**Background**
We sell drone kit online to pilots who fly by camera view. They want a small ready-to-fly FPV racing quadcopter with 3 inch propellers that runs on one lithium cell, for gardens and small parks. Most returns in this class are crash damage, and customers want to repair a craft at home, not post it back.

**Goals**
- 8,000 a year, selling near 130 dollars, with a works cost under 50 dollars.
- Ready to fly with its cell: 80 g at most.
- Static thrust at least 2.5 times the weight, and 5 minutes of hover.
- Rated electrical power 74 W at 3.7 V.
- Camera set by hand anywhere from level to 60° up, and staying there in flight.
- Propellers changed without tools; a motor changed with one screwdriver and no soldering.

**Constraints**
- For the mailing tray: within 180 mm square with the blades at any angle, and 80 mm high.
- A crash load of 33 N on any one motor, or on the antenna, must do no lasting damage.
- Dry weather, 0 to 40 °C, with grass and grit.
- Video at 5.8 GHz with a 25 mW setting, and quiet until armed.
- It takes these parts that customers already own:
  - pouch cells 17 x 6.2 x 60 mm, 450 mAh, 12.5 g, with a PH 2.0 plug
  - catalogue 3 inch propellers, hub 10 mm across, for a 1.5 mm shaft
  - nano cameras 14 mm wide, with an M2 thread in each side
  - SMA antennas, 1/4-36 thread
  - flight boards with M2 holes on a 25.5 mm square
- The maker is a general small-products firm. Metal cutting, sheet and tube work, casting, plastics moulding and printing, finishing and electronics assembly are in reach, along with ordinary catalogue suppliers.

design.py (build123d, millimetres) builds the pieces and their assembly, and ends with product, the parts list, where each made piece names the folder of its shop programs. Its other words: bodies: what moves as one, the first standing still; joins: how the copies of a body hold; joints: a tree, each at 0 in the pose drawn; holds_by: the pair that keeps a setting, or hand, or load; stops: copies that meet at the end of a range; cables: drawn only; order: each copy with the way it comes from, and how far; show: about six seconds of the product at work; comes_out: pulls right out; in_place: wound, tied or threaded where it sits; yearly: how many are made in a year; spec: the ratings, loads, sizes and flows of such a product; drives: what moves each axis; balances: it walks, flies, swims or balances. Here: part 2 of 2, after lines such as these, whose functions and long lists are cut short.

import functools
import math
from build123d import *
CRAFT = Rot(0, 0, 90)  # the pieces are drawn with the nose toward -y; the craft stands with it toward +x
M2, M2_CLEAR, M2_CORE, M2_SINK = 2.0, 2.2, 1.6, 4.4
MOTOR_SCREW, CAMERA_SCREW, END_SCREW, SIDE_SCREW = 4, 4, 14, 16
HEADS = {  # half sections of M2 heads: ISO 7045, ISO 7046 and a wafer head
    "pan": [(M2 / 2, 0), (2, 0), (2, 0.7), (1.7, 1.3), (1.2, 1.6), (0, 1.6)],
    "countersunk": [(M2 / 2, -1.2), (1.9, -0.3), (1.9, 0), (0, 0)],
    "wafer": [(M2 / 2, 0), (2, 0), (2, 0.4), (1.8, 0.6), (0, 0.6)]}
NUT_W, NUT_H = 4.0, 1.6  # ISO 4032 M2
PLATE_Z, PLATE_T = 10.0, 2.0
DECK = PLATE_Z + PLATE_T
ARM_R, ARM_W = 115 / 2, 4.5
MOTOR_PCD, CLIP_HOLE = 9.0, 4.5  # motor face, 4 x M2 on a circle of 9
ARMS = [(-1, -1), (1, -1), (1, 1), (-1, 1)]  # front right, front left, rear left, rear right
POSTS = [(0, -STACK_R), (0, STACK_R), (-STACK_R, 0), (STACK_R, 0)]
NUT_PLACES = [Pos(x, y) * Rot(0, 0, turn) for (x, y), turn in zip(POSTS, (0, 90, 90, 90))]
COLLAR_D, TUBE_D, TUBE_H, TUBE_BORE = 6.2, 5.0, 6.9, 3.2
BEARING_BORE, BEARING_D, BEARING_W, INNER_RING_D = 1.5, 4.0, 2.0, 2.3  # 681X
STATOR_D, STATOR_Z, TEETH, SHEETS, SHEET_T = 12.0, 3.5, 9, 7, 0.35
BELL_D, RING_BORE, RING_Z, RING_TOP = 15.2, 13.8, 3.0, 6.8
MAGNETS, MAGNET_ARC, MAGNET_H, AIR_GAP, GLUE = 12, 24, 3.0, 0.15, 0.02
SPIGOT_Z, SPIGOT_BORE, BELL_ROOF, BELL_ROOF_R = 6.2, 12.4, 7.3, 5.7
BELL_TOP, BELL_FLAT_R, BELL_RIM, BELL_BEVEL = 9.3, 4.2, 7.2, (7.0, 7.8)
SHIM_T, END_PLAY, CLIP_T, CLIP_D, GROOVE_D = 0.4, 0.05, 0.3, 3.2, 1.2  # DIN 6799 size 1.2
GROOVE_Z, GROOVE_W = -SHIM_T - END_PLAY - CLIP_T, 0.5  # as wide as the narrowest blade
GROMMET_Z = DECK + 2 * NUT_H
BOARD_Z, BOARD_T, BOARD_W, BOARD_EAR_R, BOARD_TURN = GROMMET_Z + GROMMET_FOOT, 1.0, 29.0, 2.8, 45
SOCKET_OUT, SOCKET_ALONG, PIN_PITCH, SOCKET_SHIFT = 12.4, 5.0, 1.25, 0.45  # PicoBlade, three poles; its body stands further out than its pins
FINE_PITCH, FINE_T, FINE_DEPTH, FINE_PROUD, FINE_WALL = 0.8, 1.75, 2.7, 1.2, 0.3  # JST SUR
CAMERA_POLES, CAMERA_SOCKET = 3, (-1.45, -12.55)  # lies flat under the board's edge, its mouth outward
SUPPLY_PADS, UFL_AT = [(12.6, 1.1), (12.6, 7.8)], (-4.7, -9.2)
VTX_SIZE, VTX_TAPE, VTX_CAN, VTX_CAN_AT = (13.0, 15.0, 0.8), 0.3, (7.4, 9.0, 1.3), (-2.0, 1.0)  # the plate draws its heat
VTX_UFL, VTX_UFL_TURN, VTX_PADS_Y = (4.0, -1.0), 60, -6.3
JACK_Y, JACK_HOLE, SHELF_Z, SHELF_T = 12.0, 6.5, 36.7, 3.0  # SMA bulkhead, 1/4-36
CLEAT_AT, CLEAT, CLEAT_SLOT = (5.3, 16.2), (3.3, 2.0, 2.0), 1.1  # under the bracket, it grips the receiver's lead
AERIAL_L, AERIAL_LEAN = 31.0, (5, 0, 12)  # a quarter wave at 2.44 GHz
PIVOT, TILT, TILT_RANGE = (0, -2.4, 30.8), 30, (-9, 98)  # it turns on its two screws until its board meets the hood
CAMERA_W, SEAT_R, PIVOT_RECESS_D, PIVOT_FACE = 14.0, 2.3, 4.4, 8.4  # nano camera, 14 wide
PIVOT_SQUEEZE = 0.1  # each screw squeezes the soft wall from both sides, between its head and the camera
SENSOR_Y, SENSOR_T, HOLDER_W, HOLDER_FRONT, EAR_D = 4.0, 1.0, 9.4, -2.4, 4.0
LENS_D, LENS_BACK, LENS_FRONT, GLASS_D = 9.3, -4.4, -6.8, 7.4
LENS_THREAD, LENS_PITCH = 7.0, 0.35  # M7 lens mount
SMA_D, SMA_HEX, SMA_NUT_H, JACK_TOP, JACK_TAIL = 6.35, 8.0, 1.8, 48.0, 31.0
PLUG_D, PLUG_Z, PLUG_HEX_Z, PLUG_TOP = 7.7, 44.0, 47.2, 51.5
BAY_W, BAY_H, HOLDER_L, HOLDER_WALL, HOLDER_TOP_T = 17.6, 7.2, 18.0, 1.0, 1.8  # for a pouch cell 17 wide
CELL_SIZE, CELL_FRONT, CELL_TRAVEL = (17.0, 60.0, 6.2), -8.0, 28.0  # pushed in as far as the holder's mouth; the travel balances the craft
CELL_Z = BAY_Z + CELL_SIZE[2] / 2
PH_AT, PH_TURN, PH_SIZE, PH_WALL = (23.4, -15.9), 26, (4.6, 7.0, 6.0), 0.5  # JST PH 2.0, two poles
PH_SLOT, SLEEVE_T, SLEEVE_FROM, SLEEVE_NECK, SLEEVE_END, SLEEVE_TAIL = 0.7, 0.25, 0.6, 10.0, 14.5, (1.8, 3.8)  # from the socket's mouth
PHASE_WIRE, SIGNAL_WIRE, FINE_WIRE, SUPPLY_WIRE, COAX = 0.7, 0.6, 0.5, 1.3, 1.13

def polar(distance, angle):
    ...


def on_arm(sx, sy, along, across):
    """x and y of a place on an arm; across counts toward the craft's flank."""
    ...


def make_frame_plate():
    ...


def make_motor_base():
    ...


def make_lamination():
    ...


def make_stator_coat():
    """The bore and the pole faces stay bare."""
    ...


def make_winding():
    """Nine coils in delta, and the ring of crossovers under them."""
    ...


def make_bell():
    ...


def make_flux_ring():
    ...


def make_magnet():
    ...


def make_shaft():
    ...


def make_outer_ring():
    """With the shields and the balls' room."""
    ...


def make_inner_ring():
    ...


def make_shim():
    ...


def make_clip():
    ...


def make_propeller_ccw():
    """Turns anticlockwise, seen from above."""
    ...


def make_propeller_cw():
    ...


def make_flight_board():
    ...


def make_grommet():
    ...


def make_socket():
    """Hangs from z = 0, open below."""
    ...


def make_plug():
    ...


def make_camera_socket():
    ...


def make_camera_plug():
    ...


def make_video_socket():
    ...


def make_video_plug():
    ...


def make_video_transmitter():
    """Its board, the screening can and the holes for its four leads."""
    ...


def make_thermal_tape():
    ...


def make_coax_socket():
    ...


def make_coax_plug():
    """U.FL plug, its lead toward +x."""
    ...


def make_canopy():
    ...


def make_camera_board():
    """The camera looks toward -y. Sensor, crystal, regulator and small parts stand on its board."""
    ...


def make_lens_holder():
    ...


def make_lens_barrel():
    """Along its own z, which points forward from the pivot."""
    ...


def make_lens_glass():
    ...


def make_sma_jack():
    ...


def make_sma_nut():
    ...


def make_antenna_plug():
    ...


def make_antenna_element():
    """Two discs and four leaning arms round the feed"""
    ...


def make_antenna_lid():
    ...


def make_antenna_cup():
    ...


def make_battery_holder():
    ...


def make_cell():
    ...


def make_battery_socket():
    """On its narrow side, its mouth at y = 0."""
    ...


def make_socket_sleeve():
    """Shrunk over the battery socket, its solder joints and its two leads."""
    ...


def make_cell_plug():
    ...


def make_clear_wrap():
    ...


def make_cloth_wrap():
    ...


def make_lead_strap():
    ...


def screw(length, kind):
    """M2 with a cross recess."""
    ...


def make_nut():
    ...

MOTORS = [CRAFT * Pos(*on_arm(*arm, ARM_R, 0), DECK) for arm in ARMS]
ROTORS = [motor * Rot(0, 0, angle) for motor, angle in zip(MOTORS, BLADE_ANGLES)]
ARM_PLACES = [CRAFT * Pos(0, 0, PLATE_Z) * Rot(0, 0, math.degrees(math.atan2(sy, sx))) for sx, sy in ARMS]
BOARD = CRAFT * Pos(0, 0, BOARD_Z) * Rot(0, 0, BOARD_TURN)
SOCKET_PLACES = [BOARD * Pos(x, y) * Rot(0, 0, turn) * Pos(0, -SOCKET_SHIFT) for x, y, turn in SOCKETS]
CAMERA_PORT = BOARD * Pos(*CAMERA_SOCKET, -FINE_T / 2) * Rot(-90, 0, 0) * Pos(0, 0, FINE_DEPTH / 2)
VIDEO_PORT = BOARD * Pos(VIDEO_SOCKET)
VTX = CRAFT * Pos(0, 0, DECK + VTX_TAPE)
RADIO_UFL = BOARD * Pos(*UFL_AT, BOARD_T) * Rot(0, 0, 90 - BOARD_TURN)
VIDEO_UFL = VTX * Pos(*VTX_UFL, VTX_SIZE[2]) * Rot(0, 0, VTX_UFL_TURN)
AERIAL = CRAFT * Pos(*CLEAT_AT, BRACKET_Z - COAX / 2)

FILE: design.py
CAMERA = CRAFT * Pos(PIVOT) * Rot(-TILT, 0, 0)
PIVOT_SEATS = [CRAFT * Pos(side * (PIVOT_FACE - PIVOT_SQUEEZE), *PIVOT[1:]) * Rot(0, side * 90, 0) for side in (-1, 1)]
LENS = CAMERA * Rot(90, 0, 0)
MAST = CRAFT * Pos(0, JACK_Y)
PH = CRAFT * Pos(*PH_AT, SLEEVE_T) * Rot(0, 0, PH_TURN)
FROM_BELOW = Rot(180, 0, 0)

if __name__ == "__main__":
    base, lamination, winding, bell, flux_ring = make_motor_base(), make_lamination(), make_winding(), make_bell(), make_flux_ring()
    magnet, shaft, outer_ring, inner_ring, shim, clip = make_magnet(), make_shaft(), make_outer_ring(), make_inner_ring(), make_shim(), make_clip()
    clockwise, anticlockwise, clear_wrap, cloth_wrap = make_propeller_cw(), make_propeller_ccw(), make_clear_wrap(), make_cloth_wrap()
    motor_screw, camera_screw = screw(MOTOR_SCREW, "pan"), screw(CAMERA_SCREW, "wafer")
    end_screw, side_screw = screw(END_SCREW, "countersunk"), screw(SIDE_SCREW, "pan")
    nut, grommet, socket, plug = make_nut(), make_grommet(), make_socket(), make_plug()
    coat, coax_socket, coax_plug = make_stator_coat(), make_coax_socket(), make_coax_plug()
    bearings = [motor * Pos(0, 0, z) for motor in MOTORS for z in (0, TUBE_H - BEARING_W)]
    assembly = Compound(children=[
        CRAFT * Pos(0, 0, PLATE_Z) * make_frame_plate(),  # Frame plate-1
        *[motor * base for motor in MOTORS],  # Motor base
        *[motor * Pos(0, 0, STATOR_Z + k * SHEET_T) * lamination for motor in MOTORS for k in range(SHEETS)],  # Lamination
        *[motor * Pos(0, 0, STATOR_Z) * coat for motor in MOTORS],  # Stator coat
        *[motor * Pos(0, 0, STATOR_Z) * winding for motor in MOTORS],  # Winding
        *[place * outer_ring for place in bearings],  # Bearing outer ring
        *[place * inner_ring for place in bearings],  # Bearing inner ring
        *[rotor * shaft for rotor in ROTORS],  # Shaft
        *[rotor * bell for rotor in ROTORS],  # Bell
        *[rotor * Pos(0, 0, RING_Z) * flux_ring for rotor in ROTORS],  # Flux ring
        *[rotor * Rot(0, 0, k * 360 / MAGNETS - MAGNET_ARC / 2) * Pos(0, 0, SPIGOT_Z - MAGNET_H) * magnet for rotor in ROTORS for k in range(MAGNETS)],  # Magnet
        *[rotor * Pos(0, 0, GROOVE_Z + CLIP_T) * shim for rotor in ROTORS],  # Shim
        *[motor * Pos(0, 0, GROOVE_Z) * clip for motor in MOTORS],  # Clip
        *[rotor * Pos(0, 0, BELL_TOP) * clockwise for rotor in ROTORS[0::2]],  # Propeller CW
        *[rotor * Pos(0, 0, BELL_TOP) * anticlockwise for rotor in ROTORS[1::2]],  # Propeller CCW
        *[motor * Pos(*polar(MOTOR_PCD / 2, 90 * k), -PLATE_T) * FROM_BELOW * motor_screw for motor in MOTORS for k in range(4)],  # Motor screw
        CRAFT * make_battery_holder(),  # Battery holder-1
        *[CRAFT * Pos(x, y, PLATE_Z) * FROM_BELOW * end_screw for x, y in POSTS[:2]],  # End screw
        *[CRAFT * Pos(x, y, PLATE_Z - HOLDER_TOP_T) * FROM_BELOW * side_screw for x, y in POSTS[2:]],  # Side screw
        *[CRAFT * place * Pos(0, 0, DECK + k * NUT_H) * nut for k in range(2) for place in NUT_PLACES],  # Spacer nut
        *[CRAFT * Pos(x, y, GROMMET_Z) * grommet for x, y in POSTS],  # Grommet
        BOARD * make_flight_board(),  # Flight board-1
        *[place * socket for place in SOCKET_PLACES],  # Socket
        *[place * plug for place in SOCKET_PLACES],  # Plug
        CAMERA_PORT * make_camera_socket(),  # Camera socket-1
        CAMERA_PORT * make_camera_plug(),  # Camera plug-1
        VIDEO_PORT * make_video_socket(),  # Video socket-1
        VIDEO_PORT * make_video_plug(),  # Video plug-1
        CRAFT * Pos(0, 0, DECK) * make_thermal_tape(),  # Thermal tape-1
        VTX * make_video_transmitter(),  # Video transmitter-1
        *[place * coax_socket for place in (RADIO_UFL, VIDEO_UFL)],  # Coax socket
        *[place * coax_plug for place in (RADIO_UFL, VIDEO_UFL)],  # Coax plug
        CRAFT * make_canopy(),  # Canopy-1
        CAMERA * make_camera_board(),  # Camera board-1
        CAMERA * make_lens_holder(),  # Lens holder-1
        LENS * make_lens_barrel(),  # Lens barrel-1
        LENS * Pos(0, 0, -LENS_FRONT - 1.2) * make_lens_glass(),  # Lens glass-1
        *[place * camera_screw for place in PIVOT_SEATS],  # Camera screw
        MAST * make_sma_jack(),  # SMA jack-1
        MAST * Pos(0, 0, SHELF_Z + SHELF_T) * make_sma_nut(),  # SMA nut-1
        MAST * make_antenna_plug(),  # Antenna plug-1
        MAST * make_antenna_element(),  # Antenna element-1
        MAST * make_antenna_cup(),  # Antenna cup-1
        MAST * make_antenna_lid(),  # Antenna lid-1
        *[place * cloth_wrap for place in ARM_PLACES[0::2]],  # Cloth wrap
        *[place * clear_wrap for place in ARM_PLACES[1::2]],  # Clear wrap
        ARM_PLACES[1] * make_lead_strap(),  # Lead strap-1
        CRAFT * Pos(0, CELL_FRONT, CELL_Z) * make_cell(),  # Cell-1
        PH * make_battery_socket(),  # Battery socket-1
        PH * make_socket_sleeve(),  # Socket sleeve-1
        PH * make_cell_plug(),  # Cell plug-1
    ])

BEARING, CAMERA_UNIT = "ball bearing 681XZZ 1.5 x 4 x 2", "analogue nano FPV camera 14 mm, 1/3 inch, 1.8 mm lens, 5 V 0.5 W"
ANTENNA, PIGTAIL = "lollipop stub antenna 5.8 GHz LHCP with SMA plug", "SMA bulkhead jack with nut, on a U.FL lead of 50"
PROPELLER, RED_PC = "three-blade propeller 3 x 2 inch, balanced, T mount with bore 1.5", "#e8301c translucent plastic"
pieces = {
    "Frame plate": {"folder": "frame_plate", "material": "aluminium 7075-T6", "finish": "#242424 anodised aluminium"},
    "Motor base": {"folder": "motor_base", "material": "aluminium 7075-T6", "finish": "#a8201c anodised aluminium"},
    "Lamination": {"folder": "lamination", "material": "electrical steel M270-35A", "finish": "steel"},
    "Bell": {"folder": "bell", "material": "aluminium 7075-T6", "finish": "#1e1a1a anodised aluminium", "inside": "#b5281f anodised aluminium"},
    "Flux ring": {"folder": "flux_ring", "material": "mild steel S235", "finish": "blackened steel"},
    "Shaft": {"folder": "shaft", "material": "stainless steel 420", "finish": "stainless steel"},
    # Both are of Shore 95 A. A filament printer leaves layer lines on such pieces; a mould leaves them smooth
    "Canopy": {"folder": "canopy", "material": "TPU", "finish": "#77746f plastic"},
    "Battery holder": {"folder": "battery_holder", "material": "TPU", "finish": "#78b52e plastic"},
    "Flight board": {"folder": "flight_board", "material": "FR4", "finish": "black plastic"},
    "Propeller CW": {"bought": f"{PROPELLER}, clockwise", "material": "PC", "finish": RED_PC, "grams": 1.1},
    "Propeller CCW": {"bought": f"{PROPELLER}, anticlockwise", "material": "PC", "finish": RED_PC, "grams": 1.1},
    "Winding": {"bought": "enamelled copper wire 0.3, motor winding for 11500 rpm/V, 3.7 V 5 A", "material": "copper", "finish": "#c0321e paint", "grams": 0.7},
    "Stator coat": {"bought": "epoxy insulating resin for stators, coat of 0.1", "material": "epoxy resin", "finish": "#2f6a55 paint", "grams": 0.03},
    "Magnet": {"bought": "motor arc magnet N52SH 2.7 x 3 x 0.7", "material": "neodymium", "finish": "nickel", "grams": 0.045},
    "Bearing outer ring": {"bought": BEARING, "material": "steel", "finish": "steel", "grams": 0.09},
    "Bearing inner ring": {"bought": BEARING, "material": "steel", "finish": "steel", "grams": 0.03},
    "Shim": {"bought": "brass shim washer 1.55 x 2.3 x 0.4", "material": "brass", "finish": "brass", "grams": 0.008},
    "Clip": {"bought": "E-clip for a groove of 1.2", "material": "spring steel", "finish": "blackened steel", "grams": 0.01, "flexible": True},
    "Motor screw": {"bought": "ISO7045 M2x4", "finish": "blackened steel"},
    "Side screw": {"bought": "ISO7045 M2x16", "finish": "blackened steel"},
    **{name: {"bought": f"{head} head screw M2 x {length}, cross recess", "material": "steel", "finish": "blackened steel", "grams": grams,
              "threads": [{"male": True, "d": M2, "pitch": 0.4, "from": [0, 0, HEADS[head][0][1]], "to": [0, 0, -length]}]}
       for name, head, length, grams in (("End screw", "countersunk", END_SCREW, 0.33), ("Camera screw", "wafer", CAMERA_SCREW, 0.13))},
    "Spacer nut": {"bought": "ISO4032 M2", "finish": "blackened steel"},
    "Grommet": {"bought": "M2 damping grommet for flight boards", "material": "silicone", "finish": "black rubber", "grams": 0.05},
    "Socket": {"bought": "PicoBlade 1.25 header, 3 poles, upright", "material": "PA6", "finish": "#eee6d6 plastic", "grams": 0.07},
    "Plug": {"bought": "PicoBlade 1.25 plug, 3 poles, crimped", "material": "PA6", "finish": "white plastic", "grams": 0.06},
    "Camera socket": {"bought": "JST SUR 0.8 header, 3 poles, side entry", "material": "PA6", "finish": "#eee6d6 plastic", "grams": 0.03},
    "Camera plug": {"bought": "JST SUR 0.8 plug, 3 poles", "material": "PA6", "finish": "white plastic", "grams": 0.02},
    "Video socket": {"bought": "JST SUR 0.8 header, 4 poles, upright", "material": "PA6", "finish": "#eee6d6 plastic", "grams": 0.04},
    "Video plug": {"bought": "JST SUR 0.8 plug, 4 poles", "material": "PA6", "finish": "white plastic", "grams": 0.03},
    "Video transmitter": {"bought": "nano video transmitter module 5.8 GHz, 15 x 13, pit mode and 25 to 200 mW set by wire, 5 V 1.5 W",
                          "material": "FR4", "finish": "#151515 plastic", "grams": 1.0},
    "Thermal tape": {"bought": "double-sided insulating thermal tape 15 x 13 x 0.3", "material": "acrylic", "finish": "#3a3a3c plastic", "grams": 0.08},
    "Coax socket": {"bought": "U.FL socket", "material": "brass", "finish": "gold", "grams": 0.02},
    "Coax plug": {"bought": "U.FL plug, crimped", "material": "brass", "finish": "gold", "grams": 0.05},
    "Camera board": {"bought": CAMERA_UNIT, "material": "FR4", "finish": "#151515 plastic", "grams": 0.6},
    "Lens holder": {"bought": CAMERA_UNIT, "material": "ABS", "finish": "black plastic", "grams": 0.5, "threads": [
        {"male": False, "d": M2, "pitch": 0.4, "from": [side * CAMERA_W / 2, 0, 0], "to": [side * LENS_THREAD / 2, 0, 0]} for side in (-1, 1)] + [
        {"male": False, "d": LENS_THREAD, "pitch": LENS_PITCH, "from": [0, HOLDER_FRONT, 0], "to": [0, SENSOR_Y, 0]}]},
    "Lens barrel": {"bought": CAMERA_UNIT, "material": "ABS", "finish": "#2c2c2c plastic", "grams": 0.6, "threads": [
        {"male": True, "d": LENS_THREAD, "pitch": LENS_PITCH, "from": [0, 0, -LENS_BACK], "to": [0, 0, -2]}]},
    "Lens glass": {"bought": CAMERA_UNIT, "material": "glass", "finish": "#0c1014 plastic", "grams": 0.2},
    "SMA jack": {"bought": PIGTAIL, "material": "brass", "finish": "gold", "grams": 2.6, "threads": [
        {"male": True, "d": SMA_D, "pitch": 0.706, "from": [0, 0, JACK_TOP], "to": [0, 0, SHELF_Z]}]},
    "SMA nut": {"bought": "SMA panel nut 1/4-36", "material": "brass", "finish": "gold", "grams": 0.35, "threads": [
        {"male": False, "d": SMA_D, "pitch": 0.706, "from": [0, 0, 0], "to": [0, 0, SMA_NUT_H]}]},
    "Antenna plug": {"bought": ANTENNA, "material": "brass", "finish": "gold", "grams": 2.3, "threads": [
        {"male": False, "d": SMA_D, "pitch": 0.706, "from": [0, 0, PLUG_Z], "to": [0, 0, JACK_TOP]}]},
    "Antenna element": {"bought": ANTENNA, "material": "FR4", "finish": "copper", "grams": 0.4},
    "Antenna cup": {"bought": ANTENNA, "material": "ABS", "finish": "#f4eee8 plastic", "grams": 1.1},
    "Antenna lid": {"bought": ANTENNA, "material": "ABS", "finish": "#f4eee8 plastic", "grams": 0.4},
    "Cloth wrap": {"bought": "adhesive cloth tape", "material": "fabric", "finish": "#2a2826 fabric", "grams": 0.08},
    "Clear wrap": {"bought": "clear adhesive tape", "material": "PET", "finish": "clear", "grams": 0.14, "flexible": True},
    "Lead strap": {"bought": "hook-and-loop tape, back to back, 10 wide", "material": "fabric", "finish": "#2a2826 fabric", "grams": 0.15},
    "Cell": {"bought": "lithium polymer pouch cell 1S 3.7 V 450 mAh 80C, 17 x 6.2 x 60", "material": "lithium polymer", "finish": "#3a3a3c plastic", "grams": 12.5},
    "Battery socket": {"bought": "JST PH 2.0 socket with solid pins, 2 poles, on a lead", "material": "PA6", "finish": "#eee6d6 plastic", "grams": 0.2},
    "Socket sleeve": {"bought": "heat-shrink sleeve, bore 8, shrinks 4 to 1", "material": "LDPE", "finish": "#3f8f80 plastic", "grams": 0.06, "flexible": True},
    "Cell plug": {"bought": "JST PH 2.0 plug, 2 poles, crimped", "material": "PA6", "finish": "#eee6d6 plastic", "grams": 0.15},
}


def copies(piece, count, lot=0):
    return [f"{piece}-{lot * count + k + 1}" for k in range(count)]


ROTOR_NAMES = ["front right rotor", "front left rotor", "rear left rotor", "rear right rotor"]
HANDS = [-1, 1, -1, 1]  # the front blades sweep outward
PROPELLERS = ["Propeller CW-1", "Propeller CCW-1", "Propeller CW-2", "Propeller CCW-2"]
CAMERA_PARTS = ["Camera board-1", "Lens holder-1", "Lens barrel-1", "Lens glass-1"]
SOCKETS_BELOW, STUDS = [*copies("Socket", 4), "Camera socket-1", "Video socket-1"], copies("End screw", 2) + copies("Side screw", 2)
WRAPS = ["Cloth wrap-1", "Clear wrap-1", "Cloth wrap-2", "Clear wrap-2"]
KV, CELL_VOLTS, CELL_FULL, IDLE_AMPS, RATED_AMPS, PEAK_AMPS = 11500, 3.7, 4.2, 0.5, 5, 8
LOADED_RPM, THRUST = 19000, 0.85  # newtons at most, from one propeller at the peak current; 0.49 at 14800 rpm and the rated one, 0.17 at 8700 in a hover
CRASH = 33  # newtons: the whole craft stopped at 50 g, on one motor or on the antenna
TORQUE_PER_AMP = 60 / (2 * math.pi * KV)
ABOVE, BELOW, ASTERN, LEFT, RIGHT = [0, 0, 1], [0, 0, -1], [-1, 0, 0], [0, 1, 0], [0, -1, 0]


def put(names, way=ABOVE, travel=20):
    return {"put": [names] if isinstance(names, str) else names, "from": way, "travel": travel}


def point(place, *at):
    return list((place * Pos(at)).position)


def heading(place, *way):
    return list((place * Pos(way)).position - place.position)


def via(place, at, along, body="frame"):
    """A point of a cable, given in the coordinates of a place."""
    return [body, point(place, *at), heading(place, *along)]


def motor_joins(m):
    base, shaft, bell, flux_ring = (f"{piece}-{m + 1}" for piece in ("Motor base", "Shaft", "Bell", "Flux ring"))
    sheets, coat = copies("Lamination", SHEETS, m), f"Stator coat-{m + 1}"
    return [*[[sheet, base, "glue"] for sheet in sheets], *[[sheet, upper, "glue"] for sheet, upper in zip(sheets, sheets[1:])],
            [coat, sheets[-1], "glue"], [f"Winding-{m + 1}", coat, "tie"],
            *[[race, base, "press"] for race in copies("Bearing outer ring", 2, m)],
            *[[race, shaft, "press"] for race in copies("Bearing inner ring", 2, m)],  # a push fit: without its clip the bell lifts off
            *[[locked, base, "glue"] for locked in copies("Motor screw", 4, m)],  # thread lock
            [shaft, bell, "press"], [flux_ring, bell, "glue"], *[[pole, flux_ring, "glue"] for pole in copies("Magnet", MAGNETS, m)],
            [f"Clip-{m + 1}", shaft, "snap"], [PROPELLERS[m], shaft, "press"], [WRAPS[m], "Frame plate-1", "glue"]]


def motor_steps(m):
    """The bell is balanced with putty before it goes on."""
    n, outer, inner = m + 1, copies("Bearing outer ring", 2, m), copies("Bearing inner ring", 2, m)
    first, *sheets = copies("Lamination", SHEETS, m)
    return [{"group": f"bell {n}", "steps": [{"put": [f"Bell-{n}"]}, put(f"Shaft-{n}", BELOW), put(f"Flux ring-{n}", BELOW),
                                             put(copies("Magnet", MAGNETS, m), BELOW)]},
            {"group": f"stator {n}", "steps": [{"put": [first]}, *[put(sheet) for sheet in sheets],
                                               {"put": [f"Stator coat-{n}"], "in_place": "poured"}, {"put": [f"Winding-{n}"], "in_place": "wound"}]},
            {"group": f"motor {n}", "steps": [
                {"put": [f"Motor base-{n}"]}, put([outer[0], inner[0]], BELOW), put([outer[1], inner[1]]), put(f"@stator {n}"),
                put(f"@bell {n}"), put(f"Shim-{n}", BELOW), put(f"Clip-{n}", RIGHT)]},
            put(f"@motor {n}"), put(copies("Motor screw", 4, m), BELOW)]


def phase_lead(m, k):
    """From the winding along the arm, down into the plate's window and up into the plug."""
    beside, pin, lying, low = k * (PHASE_WIRE + 0.05), SOCKET_ALONG + k * PIN_PITCH, DECK + 0.45, PLATE_Z + PHASE_WIRE / 2 + 0.1
    out = SOCKET_OUT + SOCKET_SHIFT
    way = [((ARM_R - 3.9, beside, DECK + 2.5), (-1, 0, -0.8)), ((ARM_R - 9, beside, lying), (-1, 0, 0)), ((24, beside, lying), (-1, 0, 0)),
           ((18.6, beside + 0.5, lying + 0.1), (-1, 0.2, -0.25)), ((out + 1.5, pin - 1.7, low), (-1.5, 1.7, 0)), ((out, pin, low + 2.27), (0, 0, 1))]
    return {"d": PHASE_WIRE, "finish": "black rubber", "through": [
        via(CRAFT, (*on_arm(*ARMS[m], a, b), z), (*on_arm(*ARMS[m], da, db), dz)) for (a, b, z), (da, db, dz) in way]}


def camera_lead(k, finish):
    """From the camera's back, over the board, round its edge and into the plug."""
    pin, over, edge = CAMERA_SOCKET[0] + k * FINE_PITCH, BOARD_T + 0.45, -BOARD_W / 2
    way = [((4.2 + k * 0.9, -5.5, over + 1.3), (0, -1, 0)), ((pin + 4.4, -10, over + 1.2), (-0.1, -1, -0.15)), ((pin + 4, edge - 1.1, over), (-0.1, -1, 0)),
           ((pin + 2, edge - 3.4, 0.3 - 0.35 * k), (-4, 0, -2.3))]
    return {"d": SIGNAL_WIRE, "finish": finish, "through": [
        via(CAMERA, (4.4 + k, SENSOR_Y + SENSOR_T, 0), (0, 1, 0), "camera"), via(CRAFT, (4 + k * 0.9, 4.8, 24), (0, 0, -1)),
        *[via(BOARD, at, along) for at, along in way], via(CAMERA_PORT, (k * FINE_PITCH, 0, 0.3 - FINE_DEPTH - FINE_PROUD), ABOVE)]}


def video_lead(k, finish):
    """From the transmitter's front edge back over its can, down into the plate's rear window and up into the plug."""
    x, pin, over, face = k * PIN_PITCH, k * FINE_PITCH, VTX_SIZE[2] + VTX_CAN[2] + 0.5, -FINE_DEPTH - FINE_PROUD
    return {"d": FINE_WIRE, "finish": finish, "through": [
        via(VTX, (x, VTX_PADS_Y, VTX_SIZE[2] - 0.3), ABOVE), via(VTX, (x, VTX_PADS_Y + 2.5, over), (0, 1, 0)), via(VTX, (x, 5.5, over), (0, 1, 0)),
        via(VIDEO_PORT, (pin, -1.7, face - 1.5), (0, 1, 0)), via(VIDEO_PORT, (pin, 0, face + 0.3), ABOVE)]}


def supply_lead(k, finish):
    """From the board down through the rear window, and forward under the holder's ear into the clasped sleeve."""
    height = PH_SIZE[2] / 2 + 1 - 2 * k
    return {"d": SUPPLY_WIRE, "finish": finish, "through": [
        via(BOARD, (*SUPPLY_PADS[k], 0), (0.3, -0.3 - 0.9 * k, -1)), via(CRAFT, (10.2 - 1.2 * k, 10.3 + 0.7 * k, PLATE_Z + 1), (0.4, 0.1, -1)),
        via(CRAFT, (13.4, 6, height + SLEEVE_T), (0.4, -1, 0)), via(PH, (0, SLEEVE_END, height), (0, -1, 0)), via(PH, (0, PH_SIZE[1], height), (0, -1, 0))]}


def cell_lead(k, finish):
    """From the plug up under the arm and to the cell's front end: just long enough for its travel, and too short to reach a propeller."""
    height, end = PH_SIZE[2] / 2 + 1 - 2 * k, CELL_FRONT
    return {"d": SUPPLY_WIRE, "finish": finish, "through": [
        via(PH, (0, 0, height), (0, -1, 0)), via(PH, (-3.3 + 2.2 * k, -3.9 - 0.7 * k, 6.7), (-1.2 + 0.4 * k, 0.1, 1)),
        via(CRAFT, (15.7 + 1.1 * k, -16.7 + 1.1 * k, PLATE_Z - 1.1), (-1, 1.6, 0)), via(CRAFT, (10.2, end - 4.9 + 1.3 * k, 7.8 - 1.2 * k), (-1, -0.1, -0.3), "cell"),
        via(CRAFT, (0, end, height + SLEEVE_T), (-0.5, 1, 0), "cell")]}


product = {
    "name": "3 inch FPV quadcopter",
    "yearly": 8000,
    "pieces": pieces,
    "bodies": {
        "frame": ["Frame plate-1"],
        **{name: [*[f"{piece}-{m + 1}" for piece in ("Shaft", "Bell", "Flux ring", "Shim", "Clip")], PROPELLERS[m],
                  *copies("Magnet", MAGNETS, m), *copies("Bearing inner ring", 2, m)] for m, name in enumerate(ROTOR_NAMES)},
        "camera": CAMERA_PARTS + copies("Camera screw", 2),
        "cell": ["Cell-1"]},
    "joins": [
        *[join for m in range(4) for join in motor_joins(m)],
        *[[grommet, "Flight board-1", "snap"] for grommet in copies("Grommet", 4)],
        *[[socket, "Flight board-1", "solder"] for socket in [*SOCKETS_BELOW, "Coax socket-1"]],
        ["Coax socket-2", "Video transmitter-1", "solder"], ["Video transmitter-1", "Thermal tape-1", "glue"], ["Thermal tape-1", "Frame plate-1", "glue"],
        ["Socket sleeve-1", "Battery socket-1", "press"], ["Socket sleeve-1", "Battery holder-1", "snap"],  # shrunk on, and clipped in
        *[["Canopy-1", stud, "press"] for stud in STUDS],  # pushed down over the threads, which bed into its holes
        ["Lens glass-1", "Lens barrel-1", "glue"], ["Lens barrel-1", "Lens holder-1", "glue"],
        *[[locked, "Lens holder-1", "glue"] for locked in copies("Camera screw", 2)],  # locking lacquer
        # Plugs hold by their contacts' springs and a friction latch
        *[[plug, socket, "press"] for plug, socket in zip([*copies("Plug", 4), "Camera plug-1", "Video plug-1", *copies("Coax plug", 2)],
                                                           [*SOCKETS_BELOW, *copies("Coax socket", 2)])],
        ["Cell plug-1", "Battery socket-1", "press"],
        ["Lead strap-1", "Clear wrap-1", "tie"]],
    "joints": [
        *[{"name": name, "type": "hinge", "on": "frame", "moves": name, "at": point(motor, 0, 0, TUBE_H / 2), "axis": [0, 0, hand]}
          for name, motor, hand in zip(ROTOR_NAMES, MOTORS, HANDS)],
        # The squeezed walls hold the camera with about 100 N mm of friction; a crash at 50 g turns it with under 2 N mm
        {"name": "camera tilt", "type": "hinge", "on": "frame", "moves": "camera", "at": point(CAMERA, 0, 0, 0), "axis": RIGHT,
         "range": [end - TILT for end in TILT_RANGE], "holds_by": ["Lens holder-1", "Canopy-1"]},
        # The holder is an open band with no stop; the cell is unplugged before it is drawn out astern
        {"name": "cell", "type": "slide", "on": "frame", "moves": "cell", "at": [0, 0, CELL_Z], "axis": ASTERN,
         "range": [-CELL_TRAVEL, HOLDER_L / 2 - CELL_FRONT - 0.5], "comes_out": True, "holds_by": ["Battery holder-1", "Cell-1"]}],
    "stops": [{"joint": "camera tilt", "at": end - TILT, "between": ["Camera board-1", "Canopy-1"]} for end in TILT_RANGE],
    "drives": [{"joint": name, "by": [f"Winding-{m + 1}", f"Flux ring-{m + 1}"], "speed": LOADED_RPM * 6, "brake": False,
                "rated": (RATED_AMPS - IDLE_AMPS) * TORQUE_PER_AMP, "peak": (PEAK_AMPS - IDLE_AMPS) * TORQUE_PER_AMP}
               for m, name in enumerate(ROTOR_NAMES)],
    "balances": True,

    # Rails: the cell gives 3.0 to 4.2 V, 3.5 A in a hover and 21 A in bursts, through the PH plug, two 22 AWG leads and a shunt of 0.5 mOhm.
    #   The flight processor reads the shunt, limits each burst's length and holds the sum to 21 A: all four motors get their rated 5 A, and one alone gets 8 A to speed up.
    #   From the cell the board makes 5 V, 1 A (camera 0.1 A, video transmitter 0.3 A), and from that 3.3 V, 0.2 A (processor, gyro, overlay, receiver).
    # Motors: each has a bridge of six MOSFETs (10 and 12 A) and a processor of its own on the cell, on sockets J1 to J4 and three leads.
    #   The bridges brake them and read their position from the idle phase: there are no brakes, encoders or fans.
    # Camera: 5 V, ground and video on J5. Video transmitter: 5 V, ground, overlaid video and control on J10; it stays in pit mode until the craft is armed.
    #   Its antenna hangs on a coaxial lead. Receiver: a coaxial lead from J6, whose bared core stands free astern. Gyro: on the board.
    # Stop: the radio's arming switch, its failsafe and a blocked rotor each turn all the bridges off; the PH plug cuts the cell.
    #   There is no protection chip, and the fuse that the red lead needs is still missing. It measures the cell and warns the pilot; the cell is charged off the craft.
    "cables": [
        *[phase_lead(m, k) for m in range(4) for k in (-1, 0, 1)],
        camera_lead(-1, "black rubber"), camera_lead(0, "yellow rubber"), camera_lead(1, "red rubber"),
        *[video_lead(k - 1.5, f"{colour} rubber") for k, colour in enumerate(("red", "black", "yellow", "green"))],
        supply_lead(0, "red rubber"), supply_lead(1, "black rubber"), cell_lead(0, "red rubber"), cell_lead(1, "black rubber"),
        {"d": COAX, "finish": "grey rubber", "through": [  # its slack lets the canopy lift off its studs
            via(VIDEO_UFL, (3, 0, 1.75), (1, 0, 0)), via(BOARD, (12.6, -1.1, -2.7), (1, 0, 0)), via(BOARD, (16.2, -0.7, 0.9), (0, 0.2, 1)),
            via(CRAFT, (7.5, 12, 22.1), (-1, 0.2, 0)), via(CRAFT, (2.6, 12.6, 22.1), (-1, 0, 0)), via(CRAFT, (-1.4, 12.2, 26.1), ABOVE),
            via(MAST, (0, 0, JACK_TAIL), ABOVE), via(MAST, (0, 0, JACK_TAIL + 1), ABOVE)]},
        {"d": COAX, "finish": "black rubber", "through": [
            via(RADIO_UFL, (3, 0, 1.75), (1, 0, 0)), via(CRAFT, (1, 1, 20.8), (-0.15, 1, 0)), via(CRAFT, (2.6, 8, 23.6), (0.5, 0.5, 0.9)),
            via(AERIAL, (0, -6, -3.6), (0, 0.3, 1)), via(AERIAL, (0, -CLEAT[1] / 2, 0), (0, 1, 0)), via(AERIAL, (0, CLEAT[1], 0), (0, 1, 0))]},
        {"d": SIGNAL_WIRE, "finish": "white rubber", "through": [
            via(AERIAL, (0, CLEAT[1], 0), (0, 1, 0)), via(AERIAL * Pos(0, CLEAT[1]) * Rot(AERIAL_LEAN), (0, AERIAL_L, 0), (0, 1, 0))]}],
    "order": [
        {"put": ["Frame plate-1"]},
        *[step for m in range(4) for step in motor_steps(m)],
        put("Battery holder-1", BELOW),
        # The four screws become studs: a nut driver runs one nut down on the plate, and a second down on that
        put(STUDS, BELOW), put(copies("Spacer nut", 4)), put(copies("Spacer nut", 4, 1)),
        put("Thermal tape-1"),
        {"group": "transmitter", "steps": [{"put": ["Video transmitter-1"]}, put("Coax socket-2"), put("Coax plug-2")]},
        put("@transmitter"),
        {"group": "board", "steps": [{"put": ["Flight board-1"]}, put(SOCKETS_BELOW, BELOW), put("Coax socket-1"), put(copies("Grommet", 4)),
                                     put([*copies("Plug", 4), "Video plug-1"], BELOW), put("Coax plug-1")]},
        put("@board", travel=13),
        {"group": "camera", "steps": [{"put": CAMERA_PARTS}]},
        {"group": "canopy", "steps": [{"put": ["Canopy-1"]}, put("SMA jack-1", BELOW, 30), put("SMA nut-1"), {"put": ["@camera"], "path": [[1.4, 0, -1], [0, 0, -24]]},
                                      put("Camera screw-1", RIGHT), put("Camera screw-2", LEFT)]},
        put("@canopy", travel=6),
        put("Camera plug-1", heading(CAMERA_PORT, *BELOW), 8),
        {"put": WRAPS, "in_place": "wound"},
        {"put": ["Lead strap-1"], "in_place": "wound"},
        put(["Antenna plug-1", "Antenna element-1", "Antenna cup-1", "Antenna lid-1"]),
        put(PROPELLERS),
        {"group": "battery lead", "steps": [{"put": ["Battery socket-1"]}, put("Socket sleeve-1", heading(PH, 0, 1, 0), 10)]},
        put("@battery lead", BELOW, 10), put("Cell-1", ASTERN, 20), put("Cell plug-1", heading(PH, 0, -1, 0), 10)],
    "show": [{"move": {"cell": -CELL_TRAVEL, "camera tilt": -TILT}, "seconds": 1.2},
             {"move": {name: 360 for name in ROTOR_NAMES}, "seconds": 1.2},
             {"move": {**{name: 2880 for name in ROTOR_NAMES}, "camera tilt": 0}, "seconds": 3.6, "steady": True}],
    "spec": {"grams": 63, "volts": CELL_VOLTS, "watts": 4 * RATED_AMPS * CELL_VOLTS,
             "loads": [{"on": "Frame plate-1", "at": point(MOTORS[0], 0, 0, 0), "newtons": CRASH, "way": ABOVE},
                       *[{"on": "Antenna cup-1", "newtons": CRASH, "way": way} for way in (ASTERN, LEFT)],
                       *[{"on": f"Bell-{m + 1}", "newtons": THRUST, "way": ABOVE} for m in range(4)]]},
}
